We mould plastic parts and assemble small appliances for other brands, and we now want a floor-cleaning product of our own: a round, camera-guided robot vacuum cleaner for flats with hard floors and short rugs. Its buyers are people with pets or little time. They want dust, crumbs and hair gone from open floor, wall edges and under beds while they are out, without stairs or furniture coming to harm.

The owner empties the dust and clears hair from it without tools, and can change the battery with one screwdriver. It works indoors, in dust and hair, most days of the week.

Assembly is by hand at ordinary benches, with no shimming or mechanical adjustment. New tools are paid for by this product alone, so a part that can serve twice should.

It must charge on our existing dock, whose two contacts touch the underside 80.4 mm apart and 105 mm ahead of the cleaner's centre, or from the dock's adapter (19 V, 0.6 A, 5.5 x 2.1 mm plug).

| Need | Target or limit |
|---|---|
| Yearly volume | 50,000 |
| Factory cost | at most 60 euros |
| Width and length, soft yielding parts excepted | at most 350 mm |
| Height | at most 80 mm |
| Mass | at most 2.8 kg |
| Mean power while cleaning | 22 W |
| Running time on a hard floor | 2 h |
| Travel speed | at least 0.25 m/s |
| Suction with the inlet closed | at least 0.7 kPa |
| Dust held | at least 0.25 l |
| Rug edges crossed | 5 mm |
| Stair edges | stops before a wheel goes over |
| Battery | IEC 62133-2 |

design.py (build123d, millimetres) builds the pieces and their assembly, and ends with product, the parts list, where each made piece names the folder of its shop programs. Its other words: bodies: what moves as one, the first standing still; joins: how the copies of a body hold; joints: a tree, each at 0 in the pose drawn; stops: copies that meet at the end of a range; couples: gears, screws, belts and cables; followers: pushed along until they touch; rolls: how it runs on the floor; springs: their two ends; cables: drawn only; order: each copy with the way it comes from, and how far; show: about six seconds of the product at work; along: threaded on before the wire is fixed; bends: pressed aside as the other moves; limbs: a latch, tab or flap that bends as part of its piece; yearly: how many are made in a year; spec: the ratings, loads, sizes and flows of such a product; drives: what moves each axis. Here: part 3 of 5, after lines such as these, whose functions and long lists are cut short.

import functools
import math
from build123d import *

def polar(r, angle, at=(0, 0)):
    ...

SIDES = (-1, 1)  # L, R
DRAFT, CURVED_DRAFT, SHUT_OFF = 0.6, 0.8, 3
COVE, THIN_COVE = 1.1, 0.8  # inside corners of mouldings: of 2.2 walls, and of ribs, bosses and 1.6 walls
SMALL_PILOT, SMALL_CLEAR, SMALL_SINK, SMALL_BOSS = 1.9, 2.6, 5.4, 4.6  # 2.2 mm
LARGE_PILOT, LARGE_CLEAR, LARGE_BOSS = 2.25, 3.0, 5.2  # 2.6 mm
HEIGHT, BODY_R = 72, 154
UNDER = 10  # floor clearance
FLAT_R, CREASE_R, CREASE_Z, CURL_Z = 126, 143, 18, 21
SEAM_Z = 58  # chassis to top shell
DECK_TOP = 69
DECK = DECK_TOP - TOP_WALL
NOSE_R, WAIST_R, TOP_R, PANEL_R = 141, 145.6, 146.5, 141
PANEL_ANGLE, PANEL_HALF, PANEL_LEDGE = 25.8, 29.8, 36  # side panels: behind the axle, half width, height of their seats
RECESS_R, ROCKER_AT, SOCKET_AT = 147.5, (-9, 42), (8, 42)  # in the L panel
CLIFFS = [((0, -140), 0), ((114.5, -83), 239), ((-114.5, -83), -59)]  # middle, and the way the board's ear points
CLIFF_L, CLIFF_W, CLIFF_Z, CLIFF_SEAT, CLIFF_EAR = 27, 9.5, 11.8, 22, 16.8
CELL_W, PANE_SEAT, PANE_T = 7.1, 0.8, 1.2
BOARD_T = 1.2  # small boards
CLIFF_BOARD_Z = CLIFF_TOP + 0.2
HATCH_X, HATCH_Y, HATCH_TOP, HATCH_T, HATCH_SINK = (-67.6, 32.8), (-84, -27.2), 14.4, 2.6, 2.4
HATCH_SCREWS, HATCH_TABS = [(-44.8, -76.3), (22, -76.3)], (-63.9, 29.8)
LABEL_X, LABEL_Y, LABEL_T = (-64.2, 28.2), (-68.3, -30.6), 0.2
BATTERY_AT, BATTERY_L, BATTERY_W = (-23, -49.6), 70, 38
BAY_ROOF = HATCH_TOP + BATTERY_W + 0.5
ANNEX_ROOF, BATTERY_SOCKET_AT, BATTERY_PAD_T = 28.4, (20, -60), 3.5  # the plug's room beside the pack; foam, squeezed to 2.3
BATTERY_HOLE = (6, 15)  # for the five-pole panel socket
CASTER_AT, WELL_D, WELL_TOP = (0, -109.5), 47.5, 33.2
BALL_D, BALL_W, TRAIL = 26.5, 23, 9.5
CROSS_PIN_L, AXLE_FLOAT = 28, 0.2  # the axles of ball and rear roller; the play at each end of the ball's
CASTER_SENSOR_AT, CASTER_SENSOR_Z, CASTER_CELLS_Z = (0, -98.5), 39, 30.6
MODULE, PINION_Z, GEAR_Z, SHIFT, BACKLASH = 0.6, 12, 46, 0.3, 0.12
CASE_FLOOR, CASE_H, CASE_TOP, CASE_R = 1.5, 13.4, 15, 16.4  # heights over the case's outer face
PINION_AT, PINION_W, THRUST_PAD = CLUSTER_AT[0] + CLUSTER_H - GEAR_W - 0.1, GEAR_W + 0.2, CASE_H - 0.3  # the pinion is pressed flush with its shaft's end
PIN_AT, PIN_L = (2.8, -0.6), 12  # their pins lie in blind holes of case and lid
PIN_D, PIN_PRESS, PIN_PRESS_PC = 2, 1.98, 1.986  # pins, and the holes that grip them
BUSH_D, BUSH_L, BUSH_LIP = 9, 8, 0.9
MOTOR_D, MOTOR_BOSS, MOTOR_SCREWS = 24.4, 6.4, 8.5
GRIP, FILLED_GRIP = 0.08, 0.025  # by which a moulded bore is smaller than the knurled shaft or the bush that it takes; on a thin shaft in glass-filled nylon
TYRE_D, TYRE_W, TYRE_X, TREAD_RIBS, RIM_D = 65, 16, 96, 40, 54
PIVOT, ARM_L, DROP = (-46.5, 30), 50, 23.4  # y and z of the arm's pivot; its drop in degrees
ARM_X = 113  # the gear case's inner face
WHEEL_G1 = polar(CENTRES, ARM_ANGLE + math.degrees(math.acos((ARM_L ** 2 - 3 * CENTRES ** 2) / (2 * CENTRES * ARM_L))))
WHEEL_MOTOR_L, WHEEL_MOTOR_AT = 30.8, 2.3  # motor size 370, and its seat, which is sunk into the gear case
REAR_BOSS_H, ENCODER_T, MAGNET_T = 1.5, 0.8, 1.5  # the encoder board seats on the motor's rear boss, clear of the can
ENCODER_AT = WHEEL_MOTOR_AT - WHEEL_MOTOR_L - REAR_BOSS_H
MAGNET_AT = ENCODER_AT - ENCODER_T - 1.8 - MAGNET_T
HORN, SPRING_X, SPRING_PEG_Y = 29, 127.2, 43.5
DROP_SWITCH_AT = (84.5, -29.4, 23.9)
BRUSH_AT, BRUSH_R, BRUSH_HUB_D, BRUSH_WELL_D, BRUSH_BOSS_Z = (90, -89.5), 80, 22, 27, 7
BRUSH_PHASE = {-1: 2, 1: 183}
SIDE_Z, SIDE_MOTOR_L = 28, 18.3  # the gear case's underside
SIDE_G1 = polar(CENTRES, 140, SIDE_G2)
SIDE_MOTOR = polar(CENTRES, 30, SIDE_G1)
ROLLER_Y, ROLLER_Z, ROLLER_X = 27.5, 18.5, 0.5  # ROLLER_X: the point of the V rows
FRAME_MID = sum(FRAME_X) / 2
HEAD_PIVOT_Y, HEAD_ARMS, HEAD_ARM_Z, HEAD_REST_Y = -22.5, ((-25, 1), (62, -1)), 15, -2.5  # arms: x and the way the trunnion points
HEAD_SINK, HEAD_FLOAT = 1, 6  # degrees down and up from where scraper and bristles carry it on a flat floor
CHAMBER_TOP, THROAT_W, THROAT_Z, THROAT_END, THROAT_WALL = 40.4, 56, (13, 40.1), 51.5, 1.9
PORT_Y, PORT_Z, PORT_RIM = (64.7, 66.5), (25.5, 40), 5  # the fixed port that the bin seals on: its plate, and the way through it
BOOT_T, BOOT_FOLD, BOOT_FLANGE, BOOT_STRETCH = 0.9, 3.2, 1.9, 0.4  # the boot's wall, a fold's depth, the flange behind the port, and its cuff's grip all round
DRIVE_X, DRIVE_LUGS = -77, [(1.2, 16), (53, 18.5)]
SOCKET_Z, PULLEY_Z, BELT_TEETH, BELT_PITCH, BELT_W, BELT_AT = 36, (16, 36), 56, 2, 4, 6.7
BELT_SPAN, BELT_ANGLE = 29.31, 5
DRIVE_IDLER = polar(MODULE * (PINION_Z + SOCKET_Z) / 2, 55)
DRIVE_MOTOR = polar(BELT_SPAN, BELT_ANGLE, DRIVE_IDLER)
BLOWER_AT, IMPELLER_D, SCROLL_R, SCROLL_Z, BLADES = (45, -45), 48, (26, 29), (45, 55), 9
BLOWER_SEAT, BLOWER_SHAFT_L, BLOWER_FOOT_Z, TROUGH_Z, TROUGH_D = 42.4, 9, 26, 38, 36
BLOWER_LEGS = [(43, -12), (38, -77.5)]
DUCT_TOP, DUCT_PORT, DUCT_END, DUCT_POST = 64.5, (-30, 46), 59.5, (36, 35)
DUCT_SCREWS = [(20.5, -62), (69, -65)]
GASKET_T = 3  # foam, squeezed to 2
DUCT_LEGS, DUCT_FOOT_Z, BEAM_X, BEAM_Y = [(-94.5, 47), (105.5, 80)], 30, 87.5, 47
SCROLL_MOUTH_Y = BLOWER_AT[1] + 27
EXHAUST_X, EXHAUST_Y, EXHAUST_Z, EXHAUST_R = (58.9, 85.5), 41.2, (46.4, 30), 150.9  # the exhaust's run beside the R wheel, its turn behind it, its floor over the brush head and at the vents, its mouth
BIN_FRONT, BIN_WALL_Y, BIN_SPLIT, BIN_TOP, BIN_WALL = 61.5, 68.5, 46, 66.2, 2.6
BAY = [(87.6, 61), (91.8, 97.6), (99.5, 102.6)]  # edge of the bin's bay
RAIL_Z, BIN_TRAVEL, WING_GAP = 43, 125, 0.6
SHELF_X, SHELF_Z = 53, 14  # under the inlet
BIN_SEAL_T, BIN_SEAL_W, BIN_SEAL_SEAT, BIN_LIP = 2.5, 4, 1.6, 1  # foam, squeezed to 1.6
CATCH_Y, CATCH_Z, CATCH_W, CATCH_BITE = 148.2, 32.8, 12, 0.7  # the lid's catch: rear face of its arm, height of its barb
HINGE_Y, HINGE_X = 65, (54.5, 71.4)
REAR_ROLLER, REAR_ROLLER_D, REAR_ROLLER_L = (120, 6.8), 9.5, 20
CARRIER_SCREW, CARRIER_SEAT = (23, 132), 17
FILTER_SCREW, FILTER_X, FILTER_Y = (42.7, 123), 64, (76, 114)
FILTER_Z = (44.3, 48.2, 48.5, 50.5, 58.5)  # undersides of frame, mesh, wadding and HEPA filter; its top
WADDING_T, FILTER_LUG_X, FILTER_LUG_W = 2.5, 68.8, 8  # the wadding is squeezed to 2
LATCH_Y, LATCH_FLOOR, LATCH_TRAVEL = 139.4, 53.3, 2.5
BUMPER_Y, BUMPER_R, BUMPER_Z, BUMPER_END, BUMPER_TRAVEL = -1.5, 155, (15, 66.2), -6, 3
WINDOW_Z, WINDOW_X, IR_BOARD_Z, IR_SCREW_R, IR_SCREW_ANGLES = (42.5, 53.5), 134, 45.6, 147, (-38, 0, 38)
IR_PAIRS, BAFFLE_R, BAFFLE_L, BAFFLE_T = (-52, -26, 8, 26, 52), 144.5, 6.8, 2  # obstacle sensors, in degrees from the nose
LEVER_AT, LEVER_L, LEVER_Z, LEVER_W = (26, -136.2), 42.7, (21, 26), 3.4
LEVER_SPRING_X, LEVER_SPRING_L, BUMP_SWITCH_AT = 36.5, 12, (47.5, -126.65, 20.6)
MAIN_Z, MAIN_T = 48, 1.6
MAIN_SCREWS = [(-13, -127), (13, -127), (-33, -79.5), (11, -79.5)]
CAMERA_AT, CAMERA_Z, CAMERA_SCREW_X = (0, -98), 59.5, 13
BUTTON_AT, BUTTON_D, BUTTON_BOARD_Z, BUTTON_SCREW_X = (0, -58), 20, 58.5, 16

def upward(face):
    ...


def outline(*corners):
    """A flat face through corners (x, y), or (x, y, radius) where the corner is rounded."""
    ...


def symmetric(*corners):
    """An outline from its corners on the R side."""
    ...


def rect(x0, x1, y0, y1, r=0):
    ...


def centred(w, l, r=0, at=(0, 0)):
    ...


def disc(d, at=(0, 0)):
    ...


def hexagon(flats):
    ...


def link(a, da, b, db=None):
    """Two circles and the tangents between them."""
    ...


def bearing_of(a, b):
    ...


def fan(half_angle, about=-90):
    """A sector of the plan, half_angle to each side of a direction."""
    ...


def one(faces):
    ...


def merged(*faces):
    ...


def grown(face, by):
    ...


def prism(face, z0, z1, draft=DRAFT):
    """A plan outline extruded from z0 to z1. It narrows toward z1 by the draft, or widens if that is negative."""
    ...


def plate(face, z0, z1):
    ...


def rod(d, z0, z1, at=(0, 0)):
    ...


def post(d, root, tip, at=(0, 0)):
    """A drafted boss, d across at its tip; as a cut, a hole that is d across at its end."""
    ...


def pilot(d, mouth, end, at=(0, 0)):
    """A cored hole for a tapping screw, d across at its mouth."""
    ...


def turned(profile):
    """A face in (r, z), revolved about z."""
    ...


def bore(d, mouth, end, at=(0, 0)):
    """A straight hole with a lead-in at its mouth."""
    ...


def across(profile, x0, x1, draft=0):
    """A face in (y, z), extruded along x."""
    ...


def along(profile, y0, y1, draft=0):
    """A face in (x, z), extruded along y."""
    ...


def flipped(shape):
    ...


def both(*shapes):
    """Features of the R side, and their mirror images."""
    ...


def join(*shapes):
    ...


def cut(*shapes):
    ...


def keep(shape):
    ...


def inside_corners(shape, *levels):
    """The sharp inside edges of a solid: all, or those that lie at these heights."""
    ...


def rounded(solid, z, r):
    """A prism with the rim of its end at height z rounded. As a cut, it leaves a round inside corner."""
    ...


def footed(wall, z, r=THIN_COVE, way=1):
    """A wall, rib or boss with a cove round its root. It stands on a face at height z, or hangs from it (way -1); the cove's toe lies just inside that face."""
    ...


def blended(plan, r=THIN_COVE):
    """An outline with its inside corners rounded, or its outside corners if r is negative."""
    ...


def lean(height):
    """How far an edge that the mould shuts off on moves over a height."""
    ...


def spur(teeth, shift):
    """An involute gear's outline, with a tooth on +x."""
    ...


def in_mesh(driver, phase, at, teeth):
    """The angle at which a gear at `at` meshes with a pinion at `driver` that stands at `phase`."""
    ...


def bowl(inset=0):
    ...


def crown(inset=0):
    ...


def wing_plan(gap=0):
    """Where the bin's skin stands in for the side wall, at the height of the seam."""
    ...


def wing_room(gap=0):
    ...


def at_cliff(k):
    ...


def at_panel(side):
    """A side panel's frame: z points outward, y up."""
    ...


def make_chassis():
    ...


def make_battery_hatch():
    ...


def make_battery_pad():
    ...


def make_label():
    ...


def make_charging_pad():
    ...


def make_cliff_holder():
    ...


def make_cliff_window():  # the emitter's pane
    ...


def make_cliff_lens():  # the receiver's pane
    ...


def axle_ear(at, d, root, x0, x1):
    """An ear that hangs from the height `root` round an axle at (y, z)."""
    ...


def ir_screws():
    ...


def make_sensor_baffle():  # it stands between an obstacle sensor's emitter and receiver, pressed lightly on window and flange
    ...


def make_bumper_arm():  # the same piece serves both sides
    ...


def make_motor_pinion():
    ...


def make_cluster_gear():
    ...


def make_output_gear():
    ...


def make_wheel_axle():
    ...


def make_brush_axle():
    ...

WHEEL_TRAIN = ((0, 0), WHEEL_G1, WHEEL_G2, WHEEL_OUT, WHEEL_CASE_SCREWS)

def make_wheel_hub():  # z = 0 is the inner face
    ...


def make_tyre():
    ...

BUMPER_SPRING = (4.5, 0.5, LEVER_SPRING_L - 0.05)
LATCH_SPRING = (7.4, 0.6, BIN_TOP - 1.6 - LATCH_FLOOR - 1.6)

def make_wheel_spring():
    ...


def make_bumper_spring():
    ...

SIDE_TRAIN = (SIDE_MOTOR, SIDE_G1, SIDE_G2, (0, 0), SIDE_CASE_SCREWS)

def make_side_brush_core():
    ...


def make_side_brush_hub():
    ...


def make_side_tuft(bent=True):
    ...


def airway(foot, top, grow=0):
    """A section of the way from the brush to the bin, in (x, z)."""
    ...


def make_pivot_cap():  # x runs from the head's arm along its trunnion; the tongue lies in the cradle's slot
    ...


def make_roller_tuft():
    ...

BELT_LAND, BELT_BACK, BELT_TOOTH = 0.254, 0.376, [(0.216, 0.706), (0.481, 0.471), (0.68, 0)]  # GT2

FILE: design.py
PULLEY_R = [n * BELT_PITCH / (2 * math.pi) for n in PULLEY_Z]
BELT_SLOPE = math.asin((PULLEY_R[0] - PULLEY_R[1]) / BELT_SPAN)
BELT_RUN = BELT_SPAN * math.cos(BELT_SLOPE)


def pulley(teeth):
    """A GT2 pulley's outline, with a groove on +x."""
    r = teeth * BELT_PITCH / (2 * math.pi)
    half = [(0.3, 0.8), (0.6, 0.52), (0.78, 0.03)]
    return outline(*[polar(r - BELT_LAND - depth, 360 * k / teeth + math.degrees(u / r)) for k in range(teeth) for u, depth in [(-u, d) for u, d in half[::-1]] + half])


def on_belt(s, h):
    """The point s along the belt, clockwise from the top of the motor's pulley, and h outside its pitch line."""
    (r1, r2), a = PULLEY_R, BELT_SLOPE
    if s < BELT_RUN:
        return (r1 + h) * math.sin(a) + s * math.cos(a), (r1 + h) * math.cos(a) - s * math.sin(a)
    if (s := s - BELT_RUN) < r2 * (math.pi - 2 * a):
        return polar(r2 + h, math.degrees(math.pi / 2 - a - s / r2), (BELT_SPAN, 0))
    if (s := s - r2 * (math.pi - 2 * a)) < BELT_RUN:
        return BELT_SPAN + (r2 + h) * math.sin(a) - s * math.cos(a), -(r2 + h) * math.cos(a) - s * math.sin(a)
    return polar(r1 + h, math.degrees(a - math.pi / 2 - (s - BELT_RUN) / r1))


def make_brush_belt():
    half = [(u, -BELT_LAND - depth) for u, depth in BELT_TOOTH]
    teeth = [on_belt((k + 0.5) * BELT_PITCH + u, h) for k in range(BELT_TEETH) for u, h in [(-u, h) for u, h in half[::-1]] + half]
    with BuildPart() as belt:
        add(plate(link((0, 0), 2 * (PULLEY_R[0] + BELT_BACK), (BELT_SPAN, 0), 2 * (PULLEY_R[1] + BELT_BACK)), 0, BELT_W))
        cut(plate(outline(*teeth), 0, BELT_W))
    return belt.part


def pulley_phases():
    """The angles at which both pulleys' grooves take the belt's teeth."""
    small, large = (on_belt((k + 0.5) * BELT_PITCH, 0) for k in (BELT_TEETH - 3, BELT_TEETH // 2 - 4))
    return [bearing_of(centre, point) + BELT_ANGLE + 180 for centre, point in (((0, 0), small), ((BELT_SPAN, 0), large))]


def make_motor_pulley():
    with BuildPart() as wheel:
        join(rod(6, 3, BELT_AT - 1), rod(12, BELT_AT - 1.1, BELT_AT - 0.1), plate(pulley(PULLEY_Z[0]), BELT_AT - 0.1, BELT_AT + BELT_W + 0.1))
        cut(bore(2.3 - GRIP, 3, 12))
    return wheel.part


def make_pulley_pinion():
    top = BELT_AT + BELT_W + 0.1
    with BuildPart() as wheel:
        join(plate(spur(PINION_Z, SHIFT), 2.2, 5.8), rod(23.6, 5.7, BELT_AT - 0.1), plate(pulley(PULLEY_Z[1]), BELT_AT - 0.1, top))
        cut(plate(one(disc(17.5) - disc(5.5)), top - 3, top), bore(PIN_D + 0.1, 2.2, top))
    return wheel.part


# ---------------------------------------------------------------- blower and duct

def scroll_plan(grow=0, mouth=0):
    """A spiral of four arcs that opens anticlockwise from its tongue, and an outlet toward the R rear."""
    (r0, r1), (x, y) = SCROLL_R, BLOWER_AT
    marks, arcs = [polar(r1 + grow - (r1 - r0) * k / 4, -310 * k / 4, BLOWER_AT) for k in range(5)], []
    for start, end in zip(marks, marks[1:]):
        arcs.append(Edge.make_tangent_arc(start, arcs[-1].tangent_at(1) if arcs else (0, -1), end))
    spiral = Wire([*arcs, Edge.make_line(marks[-1], marks[0])])
    return merged(upward(Face(spiral)), rect(x + 15 - grow, x + r1 + grow, y, SCROLL_MOUTH_Y + mouth))


def trough_plan(grow=0, mouth=0):
    """The spiral's second half and the outlet, where a trough beside the motor deepens the way for the air."""
    x, y = BLOWER_AT
    half = outline((x - 40, y - 40), (x + 40, y - 40), (x + 40, y + 40), (x + 15 - grow, y + 40), (x + 15 - grow, y + grow), (x - 40, y + grow))
    return one((scroll_plan(grow, mouth) & half) - disc(TROUGH_D - 2 * grow, BLOWER_AT))


def scroll_room():
    """The spiral and the trough within the scroll. Their walls lean, for the mould shuts off along them at the mouth."""
    top, floor, deep = SCROLL_Z[1], SCROLL_Z[0] + 1.6, TROUGH_Z + 1.6
    trough = blended(blended(trough_plan(-lean(top - floor - 1), 3), -1.6), 1.6)
    return [rounded(prism(blended(scroll_plan(0.1, 3), 0.6), top, floor, SHUT_OFF), floor, THIN_COVE), rounded(prism(trough, floor + 1, deep, SHUT_OFF), deep, THIN_COVE)]


def blower_motor_screws():
    return [polar(8, angle, BLOWER_AT) for angle in (0, 180)]


def leg_plan(at):
    return link(at, 9.2, polar(7.6, bearing_of(at, BLOWER_AT), at), 8)


def make_blower_scroll():
    (z0, z1), front = SCROLL_Z, BLOWER_LEGS[1]
    with BuildPart() as scroll:
        add(prism(merged(scroll_plan(1.6), *[link(at, SMALL_BOSS + 0.4, polar(4, bearing_of(at, BLOWER_AT), at)) for at in DUCT_SCREWS]), z1, z0, CURVED_DRAFT))
        join(footed(post(26, z0 + 1, BLOWER_SEAT, BLOWER_AT), z0, way=-1),
             *[prism(leg_plan(at), z0 + 1.6, z0, 0.5) for at in BLOWER_LEGS], *[post(8.6, z0 + 1, BLOWER_FOOT_Z, at) for at in BLOWER_LEGS])
        join(prism(trough_plan(1.35, -0.25), z0 + 0.5, TROUGH_Z, CURVED_DRAFT), prism(link(front, 5, polar(4.9, bearing_of(front, BLOWER_AT), front)), z0 + 1, TROUGH_Z + 0.4))
        join(footed(prism(one(trough_plan(1.35) & disc(2 * SCROLL_R[0] + 2, BLOWER_AT)), z0 + 0.5, TROUGH_Z, CURVED_DRAFT), z0, way=-1))  # a cove along the trough's inner wall
        cut(*scroll_room(), rounded(post(22.6, z0 + 2, BLOWER_SEAT + 1.6, BLOWER_AT), BLOWER_SEAT + 1.6, THIN_COVE))
        cut(*[post(5.6, z0 + 1.7, BLOWER_FOOT_Z + 1.8, at) for at in BLOWER_LEGS])
        cut(rod(8.1, 40, 46, BLOWER_AT), *[rod(2.8, 40, 46, at) for at in blower_motor_screws()], *[rod(LARGE_CLEAR, 20, 30, at) for at in BLOWER_LEGS],
            *[pilot(SMALL_PILOT, z1, z0 + 1.5, at) for at in DUCT_SCREWS])
    return scroll.part


def make_impeller():
    z0, z1, r = SCROLL_Z[0] + 2.3, SCROLL_Z[1] - 0.6, IMPELLER_D / 2
    camber = Edge.make_three_point_arc(polar(11, 0), polar(17.5, -16), polar(r - 0.9, -32))  # swept back
    blade = upward(Face(Wire([camber]).offset_2d(0.7)))
    with BuildPart() as impeller:
        add(turned(outline((0, z0 - 2), (3.8, z0 - 2), (3.8, z0), (r, z0), (r, z0 + 1.2), (6, z0 + 1.2), (3.8, z0 + 2.8), (3.5, z0 + 4.4), (1.3, z1), (0, z1))))
        with PolarLocations(0, BLADES):
            add(prism(blade, z0 + 1.2, z1, 0.5))
        cut(bore(3 - FILLED_GRIP, z0 - 2, BLOWER_SEAT + BLOWER_SHAFT_L))  # blind: the shaft's end sets the gap over the blades
    return impeller.part


def duct_plan(inset=0):
    x0, x1 = DUCT_PORT[0] + inset, DUCT_PORT[1] - inset
    return merged(link(BLOWER_AT, 38 - 2 * inset, (36, -5), 44 - 2 * inset), outline((18 + inset, -16), (56 - inset, -12), (x1, 40, 30), (x1, DUCT_END + inset), (x0, DUCT_END + inset), (x0, 38 + inset / 2, 12 - inset)))


def exhaust_plan(inset=0):
    """The exhaust: from the scroll's mouth along the R wheel's housing, behind it, and round the spring's peg to the vents. Both ends are open."""
    (x0, x1), y0, y1 = EXHAUST_X, SCROLL_MOUTH_Y, EXHAUST_Y
    mouth = BLOWER_AT[0] + SCROLL_R[1] + 1.6
    vents = [polar(26.5, PANEL_ANGLE + turn, polar(r, PANEL_ANGLE)) for turn, r in ((-90, 143), (-90, 160), (90, 160), (90, 135))]
    plan = outline((x0, y0 - 5), (mouth, y0 - 5), (mouth, y0 + 3), (x1, 10), (x1, y1, 4), (112, y1, 4), (121, 51, 1.5), (134, 51, 1.5), (*vents[0], 4), *vents[1:], (101, DUCT_END, 1.5), (x0, DUCT_END))
    return one(grown(plan, -inset) & rect(0, 200, y0 - 1, 200))


def exhaust(inset=0):
    """The exhaust from outside, or the way within it. Its floor climbs over the brush head and falls to the vents. Its walls lean, for the mould shuts off at both its ends."""
    (high, low), y0 = EXHAUST_Z, SCROLL_MOUTH_Y
    climb = across(outline((y0 - 2, TROUGH_Z + inset), (y0 + 3, TROUGH_Z + inset), (14, high + inset), (120, high + inset), (120, 80), (y0 - 2, 80)), 0, 90)
    fall = along(outline((90, high + inset), (96, high + inset), (128, low + inset), (200, low + inset), (200, 80), (90, 80)), 0, 120)
    walls = prism(exhaust_plan(inset), SCROLL_Z[1], low - 1, SHUT_OFF).fuse(prism(exhaust_plan(inset), SCROLL_Z[1], DUCT_TOP, -0.5 if inset else 0.5))
    return (walls & climb.fuse(fall)).solid()


def exhaust_room():
    """The way within the exhaust, with a cove along each side of its floor."""
    room = exhaust(1.6)
    floor = Shell([face for face in room.faces() if face.normal_at().Z < -0.5])
    rim = [edge for edge in floor.edges() if sum(edge in face.edges() for face in floor.faces()) == 1]
    return room.fillet(THIN_COVE, [edge for edge in rim if edge.center().Y > SCROLL_MOUTH_Y + 1 and math.hypot(edge.center().X, edge.center().Y) < EXHAUST_R + 5])


def exhaust_front():
    """The wall that closes the exhaust over the scroll's mouth."""
    return rect(EXHAUST_X[0] - 2, BLOWER_AT[0] + SCROLL_R[1] + 1.5, SCROLL_MOUTH_Y - 2.7, SCROLL_MOUTH_Y - 0.5)


def within_vents():
    return turned(outline((0, 20), (EXHAUST_R - 0.35, 20), (EXHAUST_R, SCROLL_Z[1]), (EXHAUST_R - 0.1, 61), (EXHAUST_R - 1.6, DECK), (0, DECK)))


def port_plan():
    """The port's plate and its two cheeks."""
    half, (front, rear) = THROAT_W / 2 + PORT_RIM + 2, PORT_Y
    return one(rect(FRAME_MID - half, FRAME_MID + half, DUCT_END - 3, rear) - rect(FRAME_MID - half + 1.8, FRAME_MID + half - 1.8, 0, front, THIN_COVE))


def port_window():
    return along(airway(*PORT_Z, BOOT_T), PORT_Y[0] - 0.5, PORT_Y[1] + 1)


HEAD_STOP_Y, PORT_TOP = 42, SCROLL_Z[1] - 2

def make_duct():
    z0, z1 = SCROLL_Z[1], SCROLL_Z[1] + 1.6
    left, right = DUCT_LEGS
    dy, dz, turn = HEAD_STOP_Y - HEAD_PIVOT_Y, THROAT_Z[1] - ROLLER_Z, math.radians(HEAD_FLOAT)
    stop_z = ROLLER_Z + dz / math.cos(turn) + (dy + 0.8) * math.tan(turn)
    foot = PORT_Z[0] - PORT_RIM
    cheeks = outline((PORT_Y[0] - 2, foot), (PORT_Y[1] + 1, foot), (PORT_Y[1] + 1, PORT_TOP), (DUCT_END, PORT_TOP), (DUCT_END, z0), (DUCT_END - 2.5, z0))
    with BuildPart() as duct:
        add(plate(merged(duct_plan(), scroll_plan(1.6), *[link(at, 6, polar(4, bearing_of(at, BLOWER_AT), at)) for at in DUCT_SCREWS],
                         rect(-BEAM_X, EXHAUST_X[0] + 1, BEAM_Y, DUCT_END), link(left, 10, (left[0] + 10, left[1] + 5), 12)), z0, z1))
        join(exhaust() - prism(rect(0, 100, -60, SCROLL_MOUTH_Y), z0, 20, -0.5), plate(link(right, 10, (right[0] + 6, right[1] - 6)), z0, z1))
        walls = [prism(plan, z0 + 1, DUCT_TOP, 0.5) for plan in (duct_plan(), exhaust_front(), rect(-BEAM_X, EXHAUST_X[0] + 1, DUCT_END - 1.6, DUCT_END))]  # the last is a cross beam
        join(*walls, *[post(8.6, z0 + 1, DUCT_FOOT_Z, at) for at in DUCT_LEGS], prism(link(right, 5, polar(5, -21, right)), z0 + 1, 40),
             footed(prism(centred(30, 1.6, 0, (FRAME_MID, HEAD_STOP_Y)), z0 + 1, stop_z), z0, way=-1))  # legs, a web from the R leg to the exhaust, and the brush head's upper stop
        ledges = [plate(plan, z0, z1 + 1) for plan in (scroll_plan(1.2), rect(0.5 - BEAM_X, EXHAUST_X[0] + 0.5, BEAM_Y + 0.4, DUCT_END - 1))]
        join(*[cove for cove in (footed(wall, z1) & ledge for wall in walls for ledge in ledges) if cove])
        apron = prism(rect(SHELF_X + 5, BEAM_X - 0.5, DUCT_END - 2.4, DUCT_END - 0.1), z0 + 1, 36.5, 0.5)  # front wall of the bin's bay
        ahead = plate(rect(EXHAUST_X[0] + 1.5, BEAM_X - 1, BEAM_Y, DUCT_END - 1), 30, z1)
        join(*both(apron), footed(apron, EXHAUST_Z[0], way=-1) & ahead, flipped(footed(apron, z0, way=-1) & ahead))
        join(prism(port_plan(), PORT_Z[1], z0, -0.5).fuse(prism(port_plan(), PORT_Z[1], foot, 0.5)) & across(cheeks, -100, 100))
        join(prism(rect(EXHAUST_X[0] - 2, EXHAUST_X[0] + 1, -11, -1), z0, DUCT_TOP, 0.5))  # where the exhaust leaves the duct's wall
        keep(within_vents())
        cut(rounded(prism(duct_plan(1.6), z1, DUCT_TOP, -0.5), z1, THIN_COVE), exhaust_room(), port_window(), rod(23, z0 - 1, z1 + 1, BLOWER_AT), *[post(5.6, z1 + 1, DUCT_FOOT_Z + 1.8, at) for at in DUCT_LEGS])
        cut(*[rod(LARGE_CLEAR, 20, 40, at) for at in DUCT_LEGS], *[rod(SMALL_CLEAR, z0 - 1, z1, at) for at in DUCT_SCREWS])
        join(footed(post(4, z0, DUCT_TOP, DUCT_POST), z1))  # the mould is fed through this post
    return duct.part


def make_duct_cover():  # it closes both the suction duct and the exhaust
    with BuildPart() as cover:
        add(plate(one(merged(duct_plan(), exhaust_plan(), exhaust_front(), rect(40, 70, -10, DUCT_END)) & disc(2 * EXHAUST_R - 2.6)), DUCT_TOP, DUCT_TOP + 1.8))
        join(plate(one((duct_plan(1.65) - duct_plan(2.9)) & rect(-60, 90, -90, DUCT_END - 3)), DUCT_TOP - 1, DUCT_TOP))  # locating lip
        cut(rod(5, DUCT_TOP, DUCT_TOP + 0.6, DUCT_POST))  # room for the duct's gate
    return cover.part


def port(inset=0):
    """The port between the bin's lid and the duct, in (x, z)."""
    return rect(DUCT_PORT[0] - 1.4 + inset, DUCT_PORT[1] + 1.4 - inset, SCROLL_Z[1] - 1 + inset, BIN_TOP - 0.1 - inset, 3.5 - inset)


def make_duct_gasket():
    with BuildPart() as gasket:
        add(plate(one(port() - port(3)), 0, GASKET_T))
    return gasket.part


def make_port_gasket():  # it seals the port on the bin's inlet
    with BuildPart() as gasket:
        add(plate(one(airway(*PORT_Z, PORT_RIM) - airway(*PORT_Z, BOOT_FLANGE + 0.1)), 0, GASKET_T))
    return gasket.part


# ---------------------------------------------------------------- bin

def bin_plan(inset=0):
    """The bin's outline at the height where it opens."""
    plan = grown(symmetric((BAY[0][0] - 0.1, BIN_WALL_Y), (BAY[1][0] - 0.7, BAY[1][1] + 0.5, 4), (150, 136.6), (150, 180)), -inset)
    return plan.fillet_2d(max(3 - inset, 1.6), plan.vertices().group_by(Axis.Y)[0])


def carrier_plan():
    """The plate under the bin's rear that carries the roller."""
    y = REAR_ROLLER[0]
    return one(merged(symmetric((28.5, y + 1.4, 4), (37, 138), (37, 150)), centred(27.6, 14, 1.5, (0, y - 0.8))) & disc(2 * CREASE_R - 6.6))


@functools.cache
def tray_body(inset=0):
    lean = across(outline((BIN_WALL_Y + inset, BIN_SPLIT + 2), (BIN_WALL_Y + inset, BIN_SPLIT - 3), (72.5 + inset, UNDER), (72.5 + inset, 0), (200, 0), (200, BIN_SPLIT + 2)), -160, 160)
    return (bowl(inset) & prism(bin_plan(inset), BIN_SPLIT + 1, 5, 0.5) & lean).solid()


def tray_room():
    """The room within the tray, with a cove between its floor and its front and side walls."""
    room = tray_body(BIN_WALL)
    walls = [face for face in room.faces() if face.geom_type in (GeomType.PLANE, GeomType.CONE) and abs(face.normal_at().Z) < 0.2 and math.hypot(face.center().X, face.center().Y) < FLAT_R + 15]
    return room.fillet(BIN_WALL / 2, [edge for edge in room.edges() if edge.center().Z < CREASE_Z + 1 and sum(edge in face.edges() for face in walls) == 1])


def knuckle(x0, x1, way):
    """A hinge knuckle, tied to the front wall of the tray (way -1) or of the lid (way 1)."""
    y, z = HINGE_Y, BIN_SPLIT
    return across(merged(disc(6, (y, z)), outline((y, z), (y - 2.1, z + way * 2.1), (BIN_WALL_Y + 1.2, z + way * 8), (BIN_WALL_Y + 1.2, z))), x0, x1)


def boot_land():
    """The flat seat round the inlet, which the port's gasket presses on"""
    return along(airway(*PORT_Z, 5.2), BIN_WALL_Y + 4, BIN_WALL_Y - 0.05, 0.5)


def inlet_bore():
    """Its sill lies under the boot's floor."""
    return along(airway(*PORT_Z, 0.8), BIN_WALL_Y + 8, BIN_FRONT - 1, -0.5)


def make_bin_tray():
    t, (h0, h1), y = BIN_WALL, HINGE_X, REAR_ROLLER[0]
    with BuildPart() as tray:
        add(tray_body())
        join(*(bowl() - bowl(t) & wing_room(WING_GAP)).solids())
        join(boot_land(), across(outline((BIN_FRONT + 1, SHELF_Z), (BIN_FRONT + 1, SHELF_Z + 1.6), (73, SHELF_Z + 1.8), (73, SHELF_Z)), -SHELF_X, SHELF_X))
        cut(tray_room(), inlet_bore(), plate(centred(400, 400), BIN_SPLIT, 90))
        fillet([edge for edge in inside_corners(tray.part) if abs(edge.center().X) > BAY[2][0] and edge.bounding_box().max.Z > BIN_SPLIT - 1], t / 2)  # where the side walls meet the rear skin
        # two ramped ribs that the lid's catch snaps under
        tip, z = CATCH_Y + 1.4 - CATCH_BITE, CATCH_Z + 0.55
        ramp = across(outline((tip, z), (tip + 2.8, z - 2), (tip + 2.8, z + 6), (tip, z + 0.6)), -6, 6)
        join(*both((ramp & prism(rect(2.7, 4.3, tip - 1, tip + 4), z - 3, z + 7)).solid()))
        # rails that lie on the chassis
        join(*both(plate(outline((BAY[0][0] - 1, BIN_WALL_Y + 1), (BAY[0][0] + 3.2, BIN_WALL_Y + 1, 1), (BAY[1][0] + 2.4, BAY[1][1] - 2, 1), (BAY[1][0] - 2, BAY[1][1] - 2)), RAIL_Z, BIN_SPLIT)))
        join(*both(knuckle(h0, h0 + 2.6, -1), knuckle(h1 - 2.6, h1, -1)), across(outline((BIN_FRONT + 2, SHELF_Z + 0.5), (73, SHELF_Z + 0.5), (73, UNDER + 1)), -0.8, 0.8))
        cut((tray_body(BIN_LIP) & plate(centred(400, 400), BIN_SPLIT - BIN_SEAL_SEAT, 90)).solid())  # the seal's seat, inside a lip that stops the lid
        # recess for the roller's carrier, with the roller's pocket and two screw bosses
        join((prism(grown(carrier_plan(), t + 0.3), 5, 40) & bowl(t / 2)).solid() - bowl(2 * t), prism(centred(26, 21, 2, (0, y + 3.2)), UNDER + 3, 17.5) & bowl(t + 0.5),
             *both(post(12.4, 12, CARRIER_SEAT + 3.4, CARRIER_SCREW) & bowl(t + 0.5), post(SMALL_BOSS + 0.4, CARRIER_SEAT + 2, CARRIER_SEAT + 9, CARRIER_SCREW)))
        cut((plate(grown(carrier_plan(), 0.3), 0, 40) - bowl(t)).solid(), rounded(prism(centred(22, 17, 1.4, (0, y + 3.2)), 5, 15.6), 15.6, COVE))
        cut(prism(centred(4, 2, 0, (0, y - 7.8)), 5, UNDER + t))  # room for the carrier's gate
        cut(*both(post(9, 12, CARRIER_SEAT + 1.6, CARRIER_SCREW), pilot(SMALL_PILOT, CARRIER_SEAT + 1, CARRIER_SEAT + 7.6, CARRIER_SCREW), across(disc(PIN_PRESS_PC, (HINGE_Y, BIN_SPLIT)), h0 - 1, h1 + 1),
                  plate(one(disc(4.6, (40, 105.4)) - disc(2.4, (40, 105.4))), UNDER - 1, UNDER + 0.3)))
    return tray.part


def make_bin_seal():  # it bridges the gap between lid and filter carrier, and seats on the tray
    outside, inside = (one(bin_plan(inset) & disc(2 * (BODY_R - 0.2 - inset))) for inset in (BIN_LIP + 0.15, BIN_LIP + 0.15 + BIN_SEAL_W))
    with BuildPart() as seal:
        add(plate(one(outside - inside), 0, BIN_SEAL_T))
    return seal.part


def make_roller_carrier():
    t, y = BIN_WALL, REAR_ROLLER[0]
    half = REAR_ROLLER_L / 2 + 0.4
    with BuildPart() as carrier:
        add((plate(carrier_plan(), 0, 30) & bowl()).solid() - bowl(t))
        cut(plate(centred(2 * half, 17, 0.5, (0, y + 3.2)), 0, 30))
        join(*both(axle_ear(REAR_ROLLER, 5, UNDER + 1, half, half + 2.1)))
        join(*both((post(8.8, 5, CARRIER_SEAT + 1.6, CARRIER_SCREW) & bowl(t / 2)).solid()))
        cut(across(disc(PIN_PRESS_PC, REAR_ROLLER), -15, 15), *both(post(6, 5, CARRIER_SEAT, CARRIER_SCREW)))
        cut(*both(rod(SMALL_CLEAR, 0, 30, CARRIER_SCREW)))
    return carrier.part


def make_rear_roller():
    r, h = REAR_ROLLER_D / 2, REAR_ROLLER_L / 2
    with BuildPart() as roller:
        add(turned(outline((0, -h), (r - 0.1, -h, 0.6), (r, 0), (r - 0.1, h, 0.6), (0, h))))
        cut(prism(disc(PIN_D + 0.15), 0, h, -0.5), prism(disc(PIN_D + 0.15), 0, -h, -0.5))
    return roller.part


def latch_well(grow=0):
    return rect(-12.8 - grow, 12.8 + grow, 132.2 - grow, 149.6 + grow, 1.5 + grow)


def gate_groove(grow=0):
    """Room in the well for what is left of the latch's gate."""
    return rect(-2.5 - grow, 2.5 + grow, 131.4 - grow, 135)


def lid_room(inset):
    return (crown(inset) & prism(bin_plan(inset), BIN_SPLIT - 1, BIN_TOP - inset, 0.5)).solid()


def lid_wing_core():
    """The room within the lid's wings. Their inner faces lean, for the mould shuts off along them"""
    return prism(disc(2 * (BODY_R + 0.3 - BIN_WALL)), BIN_SPLIT - 2, BIN_TOP + 1, SHUT_OFF)


def make_bin_lid():
    t, (h0, h1) = BIN_WALL, HINGE_X
    with BuildPart() as lid:
        add(lid_room(0))
        join(*(crown() - lid_wing_core() & prism(wing_plan(WING_GAP + lean(SEAM_Z - BIN_SPLIT)), BIN_SPLIT - 1, BIN_TOP, 0.5)).solids())
        fillet(inside_corners(lid.part), t / 2)  # where the side walls meet the wings
        join(along(port(0.2), BIN_WALL_Y + 1.5, BIN_FRONT, 0.5))  # outlet
        fillet([edge for edge in inside_corners(lid.part) if edge.center().Y < BIN_WALL_Y + 1], t / 2)
        dome, walls = (crown(t) & rod(400, 0, BIN_TOP - t)).solid(), prism(bin_plan(t), BIN_SPLIT - 1, BIN_TOP - t, 0.5)
        cut(rounded(dome, BIN_TOP - t, t / 2) & rounded(walls, BIN_TOP - t, t / 2), along(port(2.7), BIN_WALL_Y + 5, BIN_FRONT - 1, -0.5), plate(centred(400, 400), 0, BIN_SPLIT))
        join(*both(knuckle(h0 + 2.85, h1 - 2.85, 1), post(SMALL_BOSS + 0.4, BIN_TOP - 1, BIN_SPLIT + 2, FILTER_SCREW)), (prism(merged(latch_well(1.7), gate_groove(1.7), rect(-14.5, 14.5, 140, 160)), BIN_TOP - 1, LATCH_FLOOR) & crown(1)).solid())
        join(*both(*[(prism(rect(*r), BIN_TOP - 1, BIN_SPLIT + 2) & lid_room(1)).solid() for r in ((61.2, 62.8, 70, 73.6), (82, 92, 87.2, 88.8))]))  # ribs that the filter carrier lies on
        cut(prism(merged(latch_well(), gate_groove()), LATCH_FLOOR + 1.6, BIN_TOP + 1, -0.5), rod(5.6, 50, 60, (0, LATCH_Y)),
            *both(pilot(SMALL_PILOT, BIN_SPLIT + 2, BIN_TOP - t, FILTER_SCREW), across(disc(PIN_D + 0.15, (HINGE_Y, BIN_SPLIT)), h0, h1)))
    return lid.part


def make_bin_latch():
    foot, top = LATCH_FLOOR + 1.6 + LATCH_TRAVEL, HEIGHT - 0.3
    body = grown(latch_well(), -0.2)
    pad = rect(-12.4, 12.4, PANEL_R + 1, 149.3, 1.3)
    with BuildPart() as latch:
        join(prism(body, foot, BIN_TOP, 0.5), prism(pad, BIN_TOP - 1, top, 0.5),
             across(outline((132.8, BIN_TOP - 1), (132.8, BIN_TOP), (136, DECK_TOP - 0.4), (137.1, DECK_TOP - 0.4), (137.1, BIN_TOP - 1)), -8, 8))  # catch with its lead-in
        cut(rounded(prism(rect(-11.1, 11.1, 133.9, 147.9, 1), foot, BIN_TOP - 1.6, 0.5), BIN_TOP - 1.6, THIN_COVE),
            rounded(prism(rect(-10.8, 10.8, PANEL_R + 2.6, 147.6, 1), BIN_TOP - 3, top - 1.8, 0.5), top - 1.8, THIN_COVE))
        join(footed(post(5, BIN_TOP - 1, LATCH_FLOOR, (0, LATCH_Y)), BIN_TOP - 1.6, 0.5, -1))
        cut(pilot(LARGE_PILOT, LATCH_FLOOR, LATCH_FLOOR + 10, (0, LATCH_Y)))
    return latch.part


FILTER_MID = sum(FILTER_Y) / 2


def filter_plan(grow=0):
    return rect(-FILTER_X - grow, FILTER_X + grow, FILTER_Y[0] - grow, FILTER_Y[1] + grow, 4 + grow)


def make_filter_carrier():
    z0, z1, y, z, x, barb = BIN_SPLIT, FILTER_Z[4], CATCH_Y, CATCH_Z, FILTER_LUG_X, FILTER_Z[0] - 0.05
    with BuildPart() as carrier:
        add(plate(one(bin_plan(BIN_WALL + 0.2) & disc(2 * (BODY_R - BIN_WALL - 0.1))), z0, BIN_SPLIT + 2))
        join(footed(prism(filter_plan(1.6), z0 + 1, z1 + 1.3, 0.5), z0 + 2))
        # the lid's catch: its ramp holds against the seal, and lets go at a pull of 12 to 16 N
        arm = outline((y - 1.45, z0 + 1), (y - 1.2, z - 3), (y - 0.2, z - 3), (y + 1.4, z - 0.5), (y + 1.4, z), (y, z + 1), (y, z0 + 1))
        join(across(arm, -CATCH_W, CATCH_W) & prism(centred(CATCH_W, 10, 0, (0, y)), z0 + 1, z - 4, 0.5))
        # barbed lugs for the primary filter's frame
        lug = outline((x - 1.6, z0 + 1), (x - 1.5, barb - 2.2), (x - 0.3, barb - 2.2), (x + 0.8, barb - 0.5), (x + 0.8, barb), (x, barb), (x, z0 + 1))
        join(*both(along(lug, *FILTER_Y) & prism(centred(10, FILTER_LUG_W, 0, (x, FILTER_MID)), z0 + 1, barb - 3, 0.5)))
        cut(prism(filter_plan(), z0, z1, 0.5), plate(filter_plan(-2.5), z1 - 1, z1 + 2), *both(rod(SMALL_CLEAR, 40, 50, FILTER_SCREW)))
    return carrier.part


def make_filter_frame():
    z0, z1 = FILTER_Z[:2]
    step, bar = 2 * (FILTER_X - 1.5) / 3, FILTER_LUG_X + 0.2
    with BuildPart() as frame:
        add(plate(filter_plan(-0.2), BIN_SPLIT, z1))
        loop = one(rect(FILTER_X, bar + 1.2, FILTER_MID - 14.2, FILTER_MID + 14.2) - rect(FILTER_X + 1.5, bar, FILTER_MID - 13, FILTER_MID + 13))  # it springs over a lug
        join(plate(filter_plan(1.5), z0, BIN_SPLIT), *both(plate(loop, z0, BIN_SPLIT)))
        cut(*[prism(centred(step - 2.6, FILTER_Y[1] - FILTER_Y[0] - 5.4, 2, (k * step, FILTER_MID)), z1, z0, -1) for k in (-1, 0, 1)])
    return frame.part


def make_filter_mesh():
    with BuildPart() as mesh:
        add(plate(filter_plan(-0.4), 0, FILTER_Z[2] - FILTER_Z[1]))
    return mesh.part


def make_filter_wadding():
    with BuildPart() as wadding:
        add(plate(filter_plan(-0.2), 0, WADDING_T))
    return wadding.part


def make_hepa_filter():
    height, x = FILTER_Z[4] - FILTER_Z[3], FILTER_X - 2
    pleats = [(-x + 2 * x * k / 50, height - 1.4 if k % 2 else 0.6) for k in range(51)]
    with BuildPart() as hepa:
        add(plate(one(filter_plan(-0.2) - filter_plan(-2.2)), 0, height))
        join((along(outline(*pleats, *[(u, z + 0.8) for u, z in pleats[::-1]]), *FILTER_Y) & plate(filter_plan(-1), 0, height)).solid())
    return hepa.part


# ---------------------------------------------------------------- boards, bare

def bare_board(plan, holes, thickness=BOARD_T):
    with BuildPart() as board:
        add(plate(plan, 0, thickness))
        cut(*[rod(d, 0, thickness, at) for at, d in holes])
    return board.part


MAIN_OUTLINE = [(-61, -74.5), (-61, -106), (-52, -108), (-52, -124), (-32, -131), (32, -131), (52, -124), (52, -108), (61, -106), (61, -81), (21, -81), (16, -74.5)]
PLUGS = {  # on the main board: x, y, angle, poles, pitch. Plugs that are alike have one pin-out; spare poles key the others
    "battery": (-1, -78.5, 0, 5, 2.5), "power switch": (-12.2, -78, 0, 2, 1.25), "socket": (-19, -78.5, 0, 2, 2), "loudspeaker": (-25.8, -78, 0, 3, 1.25), "roller": (-42, -78.5, 0, 2, 2.5),
    "left drop": (-50, -78, 0, 2, 1.25), "left wheel": (-57.3, -84.5, 90, 5, 2), "left brush": (-57.3, -97, 90, 3, 2), "left cliff": (-48.6, -111.5, 90, 4, 1.25),
    "left bump": (-48.6, -119, 90, 2, 1.25), "pads": (-33, -126, 0, 2, 2), "nose cliff": (-22, -127.5, 0, 4, 1.25), "obstacles": (0, -127.5, 0, 9, 1.25),
    "caster": (22, -127.5, 0, 4, 1.25), "right bump": (48.6, -119, 90, 2, 1.25), "right cliff": (48.6, -111.5, 90, 4, 1.25), "right brush": (57.3, -100.3, 90, 3, 2),
    "right wheel": (57.3, -89.1, 90, 5, 2), "right drop": (49.5, -84.5, 0, 2, 1.25), "blower": (38.5, -85.3, 0, 4, 2), "button": (27.25, -84.5, 0, 6, 1.25), "camera": (26.6, -89.5, 0, 5, 1.25)}
CLIFF_PLUG, BUTTON_PLUG, ENCODER_LEAD, IR_PLUG_ANGLE = (8.6, 0), (0, -12.4), (0, 8.4), -10
PLUG_HEIGHT = {2.5: 7, 2: 6, 1.25: 3.6}
GUARD_Z, GUARD_T, CLIP_EYE = 56, 1.4, 4.8
CLIFF_BOARD = (-CLIFF_L / 2, CLIFF_EAR + 3.2, -4.6, 4.6)
BUTTON_BOARD = (-BUTTON_SCREW_X - 3.6, BUTTON_SCREW_X + 3.6, -17, 11)
ENCODER_D, ENCODER_HOLE, ENCODER_PITCH, IR_BOARD_R, IR_BOARD_ANGLE = 23, 3, 1.8, (141.5, 150.6), 57


def make_main_board():
    return bare_board(outline(*MAIN_OUTLINE), [(at, 2.7) for at in MAIN_SCREWS], MAIN_T)


def make_board_cover():
    plan = outline((-44, -121, 3), (44, -121, 3), (44, -108), (52, -104, 2), (52, -93, 2), (20, -93), (20, -83.5, 2), (-52, -83.5, 2), (-52, -104, 2), (-44, -108))
    with BuildPart() as cover:
        add(plate(merged(plan, *[link(at, 7.4, (at[0], (at[1] + CAMERA_AT[1]) / 2)) for at in MAIN_SCREWS]), GUARD_Z, GUARD_Z + GUARD_T))
        join(*[post(7, GUARD_Z, MAIN_Z + MAIN_T, at) for at in MAIN_SCREWS])
        cut(*[post(4.7, GUARD_Z + GUARD_T, MAIN_Z + MAIN_T + GUARD_T, at) for at in MAIN_SCREWS])
        cut(*[rod(SMALL_CLEAR, MAIN_Z, GUARD_Z, at) for at in MAIN_SCREWS])
    return cover.part


def make_cliff_board():
    return bare_board(rect(*CLIFF_BOARD), [((CLIFF_EAR, 0), 2.4)])


def make_button_board():
    return bare_board(rect(*BUTTON_BOARD), [((s * BUTTON_SCREW_X, 0), 2.4) for s in SIDES])


def make_encoder_board():
    return bare_board(disc(ENCODER_D), [((0, 0), ENCODER_HOLE), *[((s * MOTOR_SCREWS, 0), 1.8) for s in SIDES]], ENCODER_T)


def make_obstacle_board():
    return bare_board(one((disc(2 * IR_BOARD_R[1]) - disc(2 * IR_BOARD_R[0])) & fan(IR_BOARD_ANGLE)), [(at, 2.4) for at in ir_screws()])


# ---------------------------------------------------------------- bought parts

def screw(d, length, head_d, head_h, pointed=True):
    """A pan-head screw with a cross recess; the head bears on z = 0."""
    r = head_d / 2
    tip = [(0, -length), (0.1 * d, -length), (d / 2, 0.8 * d - length)] if pointed else [(0, -length), (0.38 * d, -length), (d / 2, 0.12 * d - length)]
    with BuildPart() as bolt:
        add(turned(outline(*tip, (d / 2, 0), (r, 0), (r, 0.5 * head_h), (0.65 * r, head_h), (0, head_h))))
        cut(*[plate(centred(*size), 0.45 * head_h, head_h) for size in ((1.1 * r, 0.2 * d), (0.2 * d, 1.1 * r))])
    return bolt.part


def make_washer_screw():
    with BuildPart() as bolt:
        add(Pos(0, 0, 0.6) * screw(2.6, 8.6, 4.9, 1.8))
        join(rod(8, 0, 0.6))
    return bolt.part


def pin(d, length):
    with BuildPart() as dowel:
        add(rod(d, 0, length))
        chamfer(dowel.edges().filter_by(GeomType.CIRCLE), 0.2)
    return dowel.part


def ring(bore, outside, width):
    with BuildPart() as sleeve:
        with BuildSketch():
            Circle(outside / 2)
            Circle(bore / 2, mode=Mode.SUBTRACT)
        extrude(amount=width)
    return sleeve.part


def make_stem_clip():
    with BuildPart() as clip:
        add(ring(3.2, 7, 0.6))
        cut(plate(outline((0, -1.3), (0, 1.3), (4, 1.9), (4, -1.9)), 0, 1))
    return clip.part


def can_motor(d, length, boss, shaft, screws, thread, rear_shaft=False, boss_h=1.5, tags=3):
    """A motor's can, its front on z = 0, with two threads along x."""
    with BuildPart() as motor:
        add(turned(outline((0, boss_h), (boss / 2, boss_h), (boss / 2, 0), (d / 2, 0, 0.8), (d / 2, 3 - length), (d / 2 - 0.4, 3 - length), (d / 2 - 0.4, -length), (3.1, -length), (3.1, -length - REAR_BOSS_H), (0, -length - REAR_BOSS_H))))
        join(*[plate(centred(0.4, 1.5, 0, (s * MOTOR_SCREWS, 0)), -length - tags, -length) for s in SIDES])  # terminals
        cut(rod(shaft + 0.04, -length - 2 if rear_shaft else -5, boss_h), *[rod(thread, -4.5, 0, (s * screws, 0)) for s in SIDES])
    return motor.part


def make_microswitch_case():
    """Subminiature switch, 12.8 x 6.5 x 5.8, with its terminals; the origin lies between its holes, the lever at +y."""
    with BuildPart() as case:
        add(plate(rect(-6.4, 6.4, -1.5, 5), 0, 5.8))
        join(*[plate(rect(x - 0.25, x + 0.25, -5, -1.5), 2.3, 3.5) for x in (-5.08, 0, 5.08)])
        cut(*[rod(2.1, 0, 5.8, (x, 0)) for x in (-3.25, 3.25)], plate(rect(-2.75, -0.25, 2.2, 5), 2.05, 3.75), rod(1.3, 1.2, 4.6, SWITCH_HINGE))
    return case.part


SWITCH_HINGE, SWITCH_LIFT, SWITCH_SWING = (-5.4, 5.3), 12.5, 10.5


def make_microswitch_lever():
    with BuildPart() as lever:
        join(rod(1.2, 1.3, 4.5, SWITCH_HINGE), Pos(*SWITCH_HINGE) * Rot(0, 0, SWITCH_LIFT) * plate(rect(0, 10.8, -0.15, 0.15), 1.3, 4.5), along(disc(1.6, (-1.5, 2.9)), 4, 6.1))
    return lever.part


def make_rocker_housing():
    with BuildPart() as housing:
        join(plate(centred(15, 10.5, 1), 0, 1.5), plate(centred(13.2, 8.2), -10.5, 0), *[plate(centred(0.8, 2.8, 0, (x, 0)), -16.5, -10.5) for x in (0, 5)])
        join(*both(along(outline((6.55, -1.6), (7.3, -2.4), (6.55, -6.8)), -1.9, 1.9)))  # snap wedges
        cut(plate(centred(11.2, 6.8), -4, 2), along(disc(1.3, (0, 0.75)), -3.85, 3.85))
    return housing.part


def make_rocker():
    with BuildPart() as rocker:
        add(along(one(disc(10.9) & outline((0, 1.05), (5.5, 2.1), (5.5, -2), (-5.5, -2), (-5.5, 2.1))), -3.25, 3.25))
        join(along(disc(1.2), -3.8, 3.8))
    return rocker.part


def make_charging_socket():
    with BuildPart() as socket:
        add(turned(outline((0, -13), (3.25, -13), (3.25, -8), (4, -8), (4, 0), (5, 0), (5, 2), (2.85, 2), (2.85, -7), (1, -7), (1, 0), (0, 0))))
    return socket.part


def make_socket_nut():
    with BuildPart() as nut:
        add(plate(one(hexagon(10) - disc(8)), 0, 2))
    return nut.part


def make_loudspeaker():
    with BuildPart() as speaker:
        add(turned(outline((0, -5), (6.75, -5), (6.75, -3.1), (11.2, -3.1), (11.8, -1.5), (14, -1.5), (14, 0), (12, 0), (12, -0.5), (4.8, -1.8), (2.5, -0.9, 4), (0, -0.7))))
    return speaker.part


def make_battery():
    with BuildPart() as pack:  # four 18650 cells and their protection board in a sleeve
        with BuildSketch(Plane.YZ):
            RectangleRounded(BATTERY_W, BATTERY_W, 9.2)
        extrude(amount=BATTERY_L / 2, both=True)
        fillet(pack.edges().group_by(Axis.X)[0] + pack.edges().group_by(Axis.X)[-1], 1.5)
    return pack.part


def make_battery_socket():
    """It snaps into its hole in a 2.2 wall, which begins at z = 0."""
    w, l = BATTERY_HOLE
    with BuildPart() as socket:
        join(plate(centred(w - 0.2, l - 0.2), -4, 4.4), plate(centred(w + 1.2, l + 1.6), -1, 0))
        join(*[across(outline((s * (l / 2 - 0.2), 2.25), (s * (l / 2 + 0.5), 2.25), (s * (l / 2 - 0.2), 4.4)), -1.5, 1.5) for s in SIDES])  # snap wedges
        cut(plate(centred(w - 1.7, l - 1.7), -4, 2), plate(rect(0, 3, -1.6, 1.6), -3.1, -1.5))
    return socket.part


def make_battery_plug():
    with BuildPart() as plug:
        add(plate(centred(*[size - 1.9 for size in BATTERY_HOLE]), -7.5, 2))
        join(along(outline((2, -3.05), (2.6, -3.05), (2, -1.6)), -1.4, 1.4))  # latch
    return plug.part


def make_camera_module():
    with BuildPart() as camera:
        add(plate(centred(34, 26, 2), 0, BOARD_T))
        join(plate(centred(12, 12, 1), BOARD_T, 5.5), rod(9, 5.5, 9), plate(centred(20, 14), -1.6, 0), plate(centred(12, 4, 0, (0, -10.5)), BOARD_T, 4.4))
        cut(rod(5, 8.4, 9), *[rod(2.4, 0, BOARD_T, (s * CAMERA_SCREW_X, 0)) for s in SIDES])
    return camera.part


def make_blower_motor():
    with BuildPart() as motor:  # its driver board lies across its rear
        add(turned(outline((0, 1.5), (4, 1.5), (4, 0), (14, 0, 0.8), (14, -15), (12, -15), (12, -16.5), (15, -16.5), (15, -17.7), (0, -17.7))))
        join(plate(centred(10, 5, 0, (0, -10)), -21.5, -17.7))
        cut(rod(3.04, -6, 2), *[rod(2.5, -4.5, 0, (s * 8, 0)) for s in SIDES])
    return motor.part


def make_cable_clip():
    """Its foot lies on z = 0, and its eye runs along y."""
    eye = (0, CLIP_EYE / 2 + 0.8)
    with BuildPart() as clip:
        join(plate(centred(8, 7, 1), 0, 0.8), along(merged(disc(CLIP_EYE + 2, eye), rect(-2, 2, 0, 2)) & rect(-5, 5, 0, 10), -1.5, 1.5))
        cut(along(disc(CLIP_EYE, eye), -4, 4), plate(centred(1, 8), eye[1], 10))
    return clip.part


def make_tact_switch():
    with BuildPart() as switch:
        add(plate(centred(6, 6), 0, 3.5))
        cut(rod(3.6, 2, 3.5))
    return switch.part


# ---------------------------------------------------------------- places

OVER = Rot(180, 0, 0)


def sided(s, at, z=0, angle=0):
    """A place on side s, from its place on the R side."""
    return Pos(s * at[0], at[1], z) * Rot(0, 0, angle if s > 0 else 180 - angle)


def outward(s, origin):
    """A frame whose z points out to side s, with y up."""
    return Location(Plane(origin, x_dir=(0, s, 0), z_dir=(s, 0, 0)))


def arm(s):
    return outward(s, (s * ARM_X, *PIVOT))


def side_case(s):
    return Pos(s * BRUSH_AT[0], BRUSH_AT[1], SIDE_Z)


def brush(s):
    return Pos(s * BRUSH_AT[0], BRUSH_AT[1]) * Rot(0, 0, BRUSH_PHASE[s])


def phases(motor, g1, g2, out, _):
    """The angles at which the gears of a train mesh, with the motor's pinion at 0."""
    first = in_mesh(motor, 0, g1, GEAR_Z)
    second = in_mesh(g1, first, g2, GEAR_Z)
    return first, second, in_mesh(g2, second, out, GEAR_Z)


TRAINS = [(frame(s), s, train) for frame, train in ((arm, WHEEL_TRAIN), (side_case, SIDE_TRAIN)) for s in SIDES]  # wheels L, R; side brushes L, R
DRIVE = outward(-1, (DRIVE_X, ROLLER_Y, ROLLER_Z))
SOCKET_PHASE = (in_mesh(DRIVE_IDLER, pulley_phases()[1], (0, 0), SOCKET_Z) + 5) % (360 / SOCKET_Z) - 5
ROLLER = Pos(ROLLER_X, ROLLER_Y, ROLLER_Z) * Rot(-SOCKET_PHASE, 0, 0)
BUMPER = Pos(0, BUMPER_Y)
CASTER = Pos(*CASTER_AT)
BALL = CASTER * outward(1, (0, TRAIL, BALL_D / 2)) * Rot(0, 0, 90)
BATTERY_SOCKET = Pos(*BATTERY_SOCKET_AT, ANNEX_ROOF)
BUTTON_PLACE = Pos(*BUTTON_AT, BUTTON_BOARD_Z) * Rot(0, 0, 180)  # its plug looks to the rear
SWITCH_PANEL = at_panel(-1)
ROCKER = SWITCH_PANEL * Pos(ROCKER_AT[0], ROCKER_AT[1], RECESS_R) * Rot(0, 0, 90)
SOCKET = SWITCH_PANEL * Pos(SOCKET_AT[0], SOCKET_AT[1], RECESS_R)
DROP_SWITCHES = [Location(Plane((s * DROP_SWITCH_AT[0], *DROP_SWITCH_AT[1:]), x_dir=(-s, 0, 0), z_dir=(0, s, 0))) * Pos(0, 0, -2.9) for s in SIDES]
BUMP_SWITCHES = [Pos(-BUMP_SWITCH_AT[0], *BUMP_SWITCH_AT[1:]) * Rot(0, 0, 180), Pos(*BUMP_SWITCH_AT) * Pos(0, 0, 5.8) * OVER]
SENSORS = [*[at_cliff(k) * Pos(0, 0, CLIFF_BOARD_Z) for k in range(len(CLIFFS))], Pos(*CASTER_SENSOR_AT, CASTER_SENSOR_Z)]
PANES = [*[at_cliff(k) * Pos(0, 0, CLIFF_Z + PANE_SEAT) for k in range(len(CLIFFS))], Pos(*CASTER_SENSOR_AT, CASTER_CELLS_Z + PANE_SEAT)]
BAFFLES = [BUMPER * Rot(0, 0, angle - 90) * Pos(BAFFLE_R, BAFFLE_T / 2, IR_BOARD_Z + BOARD_T) * Rot(90, 0, 0) for angle in IR_PAIRS]
ENCODERS = [arm(s) * sided(s, (0, 0), ENCODER_AT, bearing_of((0, 0), WHEEL_G1) + s * 90) * OVER for s in SIDES]
SIDE_MOTORS = [side_case(s) * sided(s, SIDE_MOTOR, CASE_TOP, bearing_of(SIDE_MOTOR, SIDE_G1) + 90) * OVER for s in SIDES]
ROLLER_MOTOR = DRIVE * Pos(*DRIVE_MOTOR) * Rot(0, 0, BELT_ANGLE + 90)
CLIPS = [Pos(-54, -62, BAY_ROOF + 2) * Rot(0, 0, 30), Pos(*polar(24.4, -40, BLOWER_AT), SCROLL_Z[1] + 1.6) * Rot(0, 0, -40)]  # hold the wheels' leads
LEVER_MID = sum(LEVER_Z) / 2
WHEEL_SPRING_ENDS = [((s * SPRING_X, PIVOT[0] - 1.5, PIVOT[1] + HORN), (s * SPRING_X, SPRING_PEG_Y - 2.1, PIVOT[1] + HORN)) for s in SIDES]

BUMPER_SPRING_ENDS = [tuple((s * LEVER_SPRING_X, LEVER_AT[1] + LEVER_W / 2 + d, LEVER_MID) for d in (0, BUMPER_SPRING[2])) for s in SIDES]
LATCH_SPRING_ENDS = tuple((0, LATCH_Y, LATCH_FLOOR + 1.6 + d) for d in (0, LATCH_SPRING[2]))
REARWARD = Rot(-90, 0, 0)  # z to +y


if __name__ == "__main__":
    small_screw, board_screw, long_screw, large_screw = *[screw(2.2, length, 4.2, 1.83) for length in (6.5, 9.5, 22)], screw(2.6, 8, 4.9, 2.16)
    m2_screw, m25_screw, m25_short, washer_screw = screw(2, 4, 4, 1.6, False), screw(2.5, 6, 5, 2.1, False), screw(2.5, 5, 5, 2.1, False), make_washer_screw()
    switch_screw, brush_core = screw(2, 10, 3.8, 1.66), make_side_brush_core()
    gear_pin, cross_pin, hinge_pin = pin(PIN_D, PIN_L), pin(PIN_D, CROSS_PIN_L), pin(PIN_D, 16)
    pinion, cluster, output_gear, bush = make_motor_pinion(), make_cluster_gear(), make_output_gear(), ring(5, BUSH_D, BUSH_L)
    wheel_motor, side_motor = can_motor(MOTOR_D, WHEEL_MOTOR_L, MOTOR_BOSS, 2, MOTOR_SCREWS, 2, True), can_motor(MOTOR_D, SIDE_MOTOR_L, MOTOR_BOSS, 2, MOTOR_SCREWS, 2)
    wheel_rotor, side_rotor, magnet = rod(2, MAGNET_AT - 0.1, PINION_AT + PINION_W), rod(2, -4.9, CASE_TOP - PINION_AT), ring(2.03, 12, MAGNET_T)
    hub, tyre, wheel_axle, encoder, wheel_spring = make_wheel_hub(), make_tyre(), make_wheel_axle(), make_encoder_board(), make_wheel_spring()
    brush_axle, brush_hub, side_tuft, roller_tuft = make_brush_axle(), make_side_brush_hub(), make_side_tuft(), make_roller_tuft()
    switch_case, switch_lever, bumper_arm, bumper_spring = make_microswitch_case(), make_microswitch_lever(), make_bumper_arm(), make_bumper_spring()
    pad, cliff_holder, cliff_window, cliff_lens, cliff_board = make_charging_pad(), make_cliff_holder(), make_cliff_window(), make_cliff_lens(), make_cliff_board()
    cable_clip, pivot_cap, baffle, wheel_z = make_cable_clip(), make_pivot_cap(), make_sensor_baffle(), TYRE_X - ARM_X

    assembly = Compound(children=[
        make_chassis(),  # Chassis-1
        make_battery_hatch(),  # Battery hatch-1
        Pos(sum(LABEL_X) / 2, sum(LABEL_Y) / 2, UNDER) * make_label(),  # Label-1
        *[Pos(*at, UNDER + HATCH_SINK) * OVER * small_screw for at in HATCH_SCREWS],  # Hatch screw
        Pos(*BATTERY_AT, UNDER + HATCH_T) * make_battery_pad(),  # Battery pad-1
        Pos(*BATTERY_AT, BAY_ROOF - BATTERY_W / 2) * make_battery(),  # Battery-1
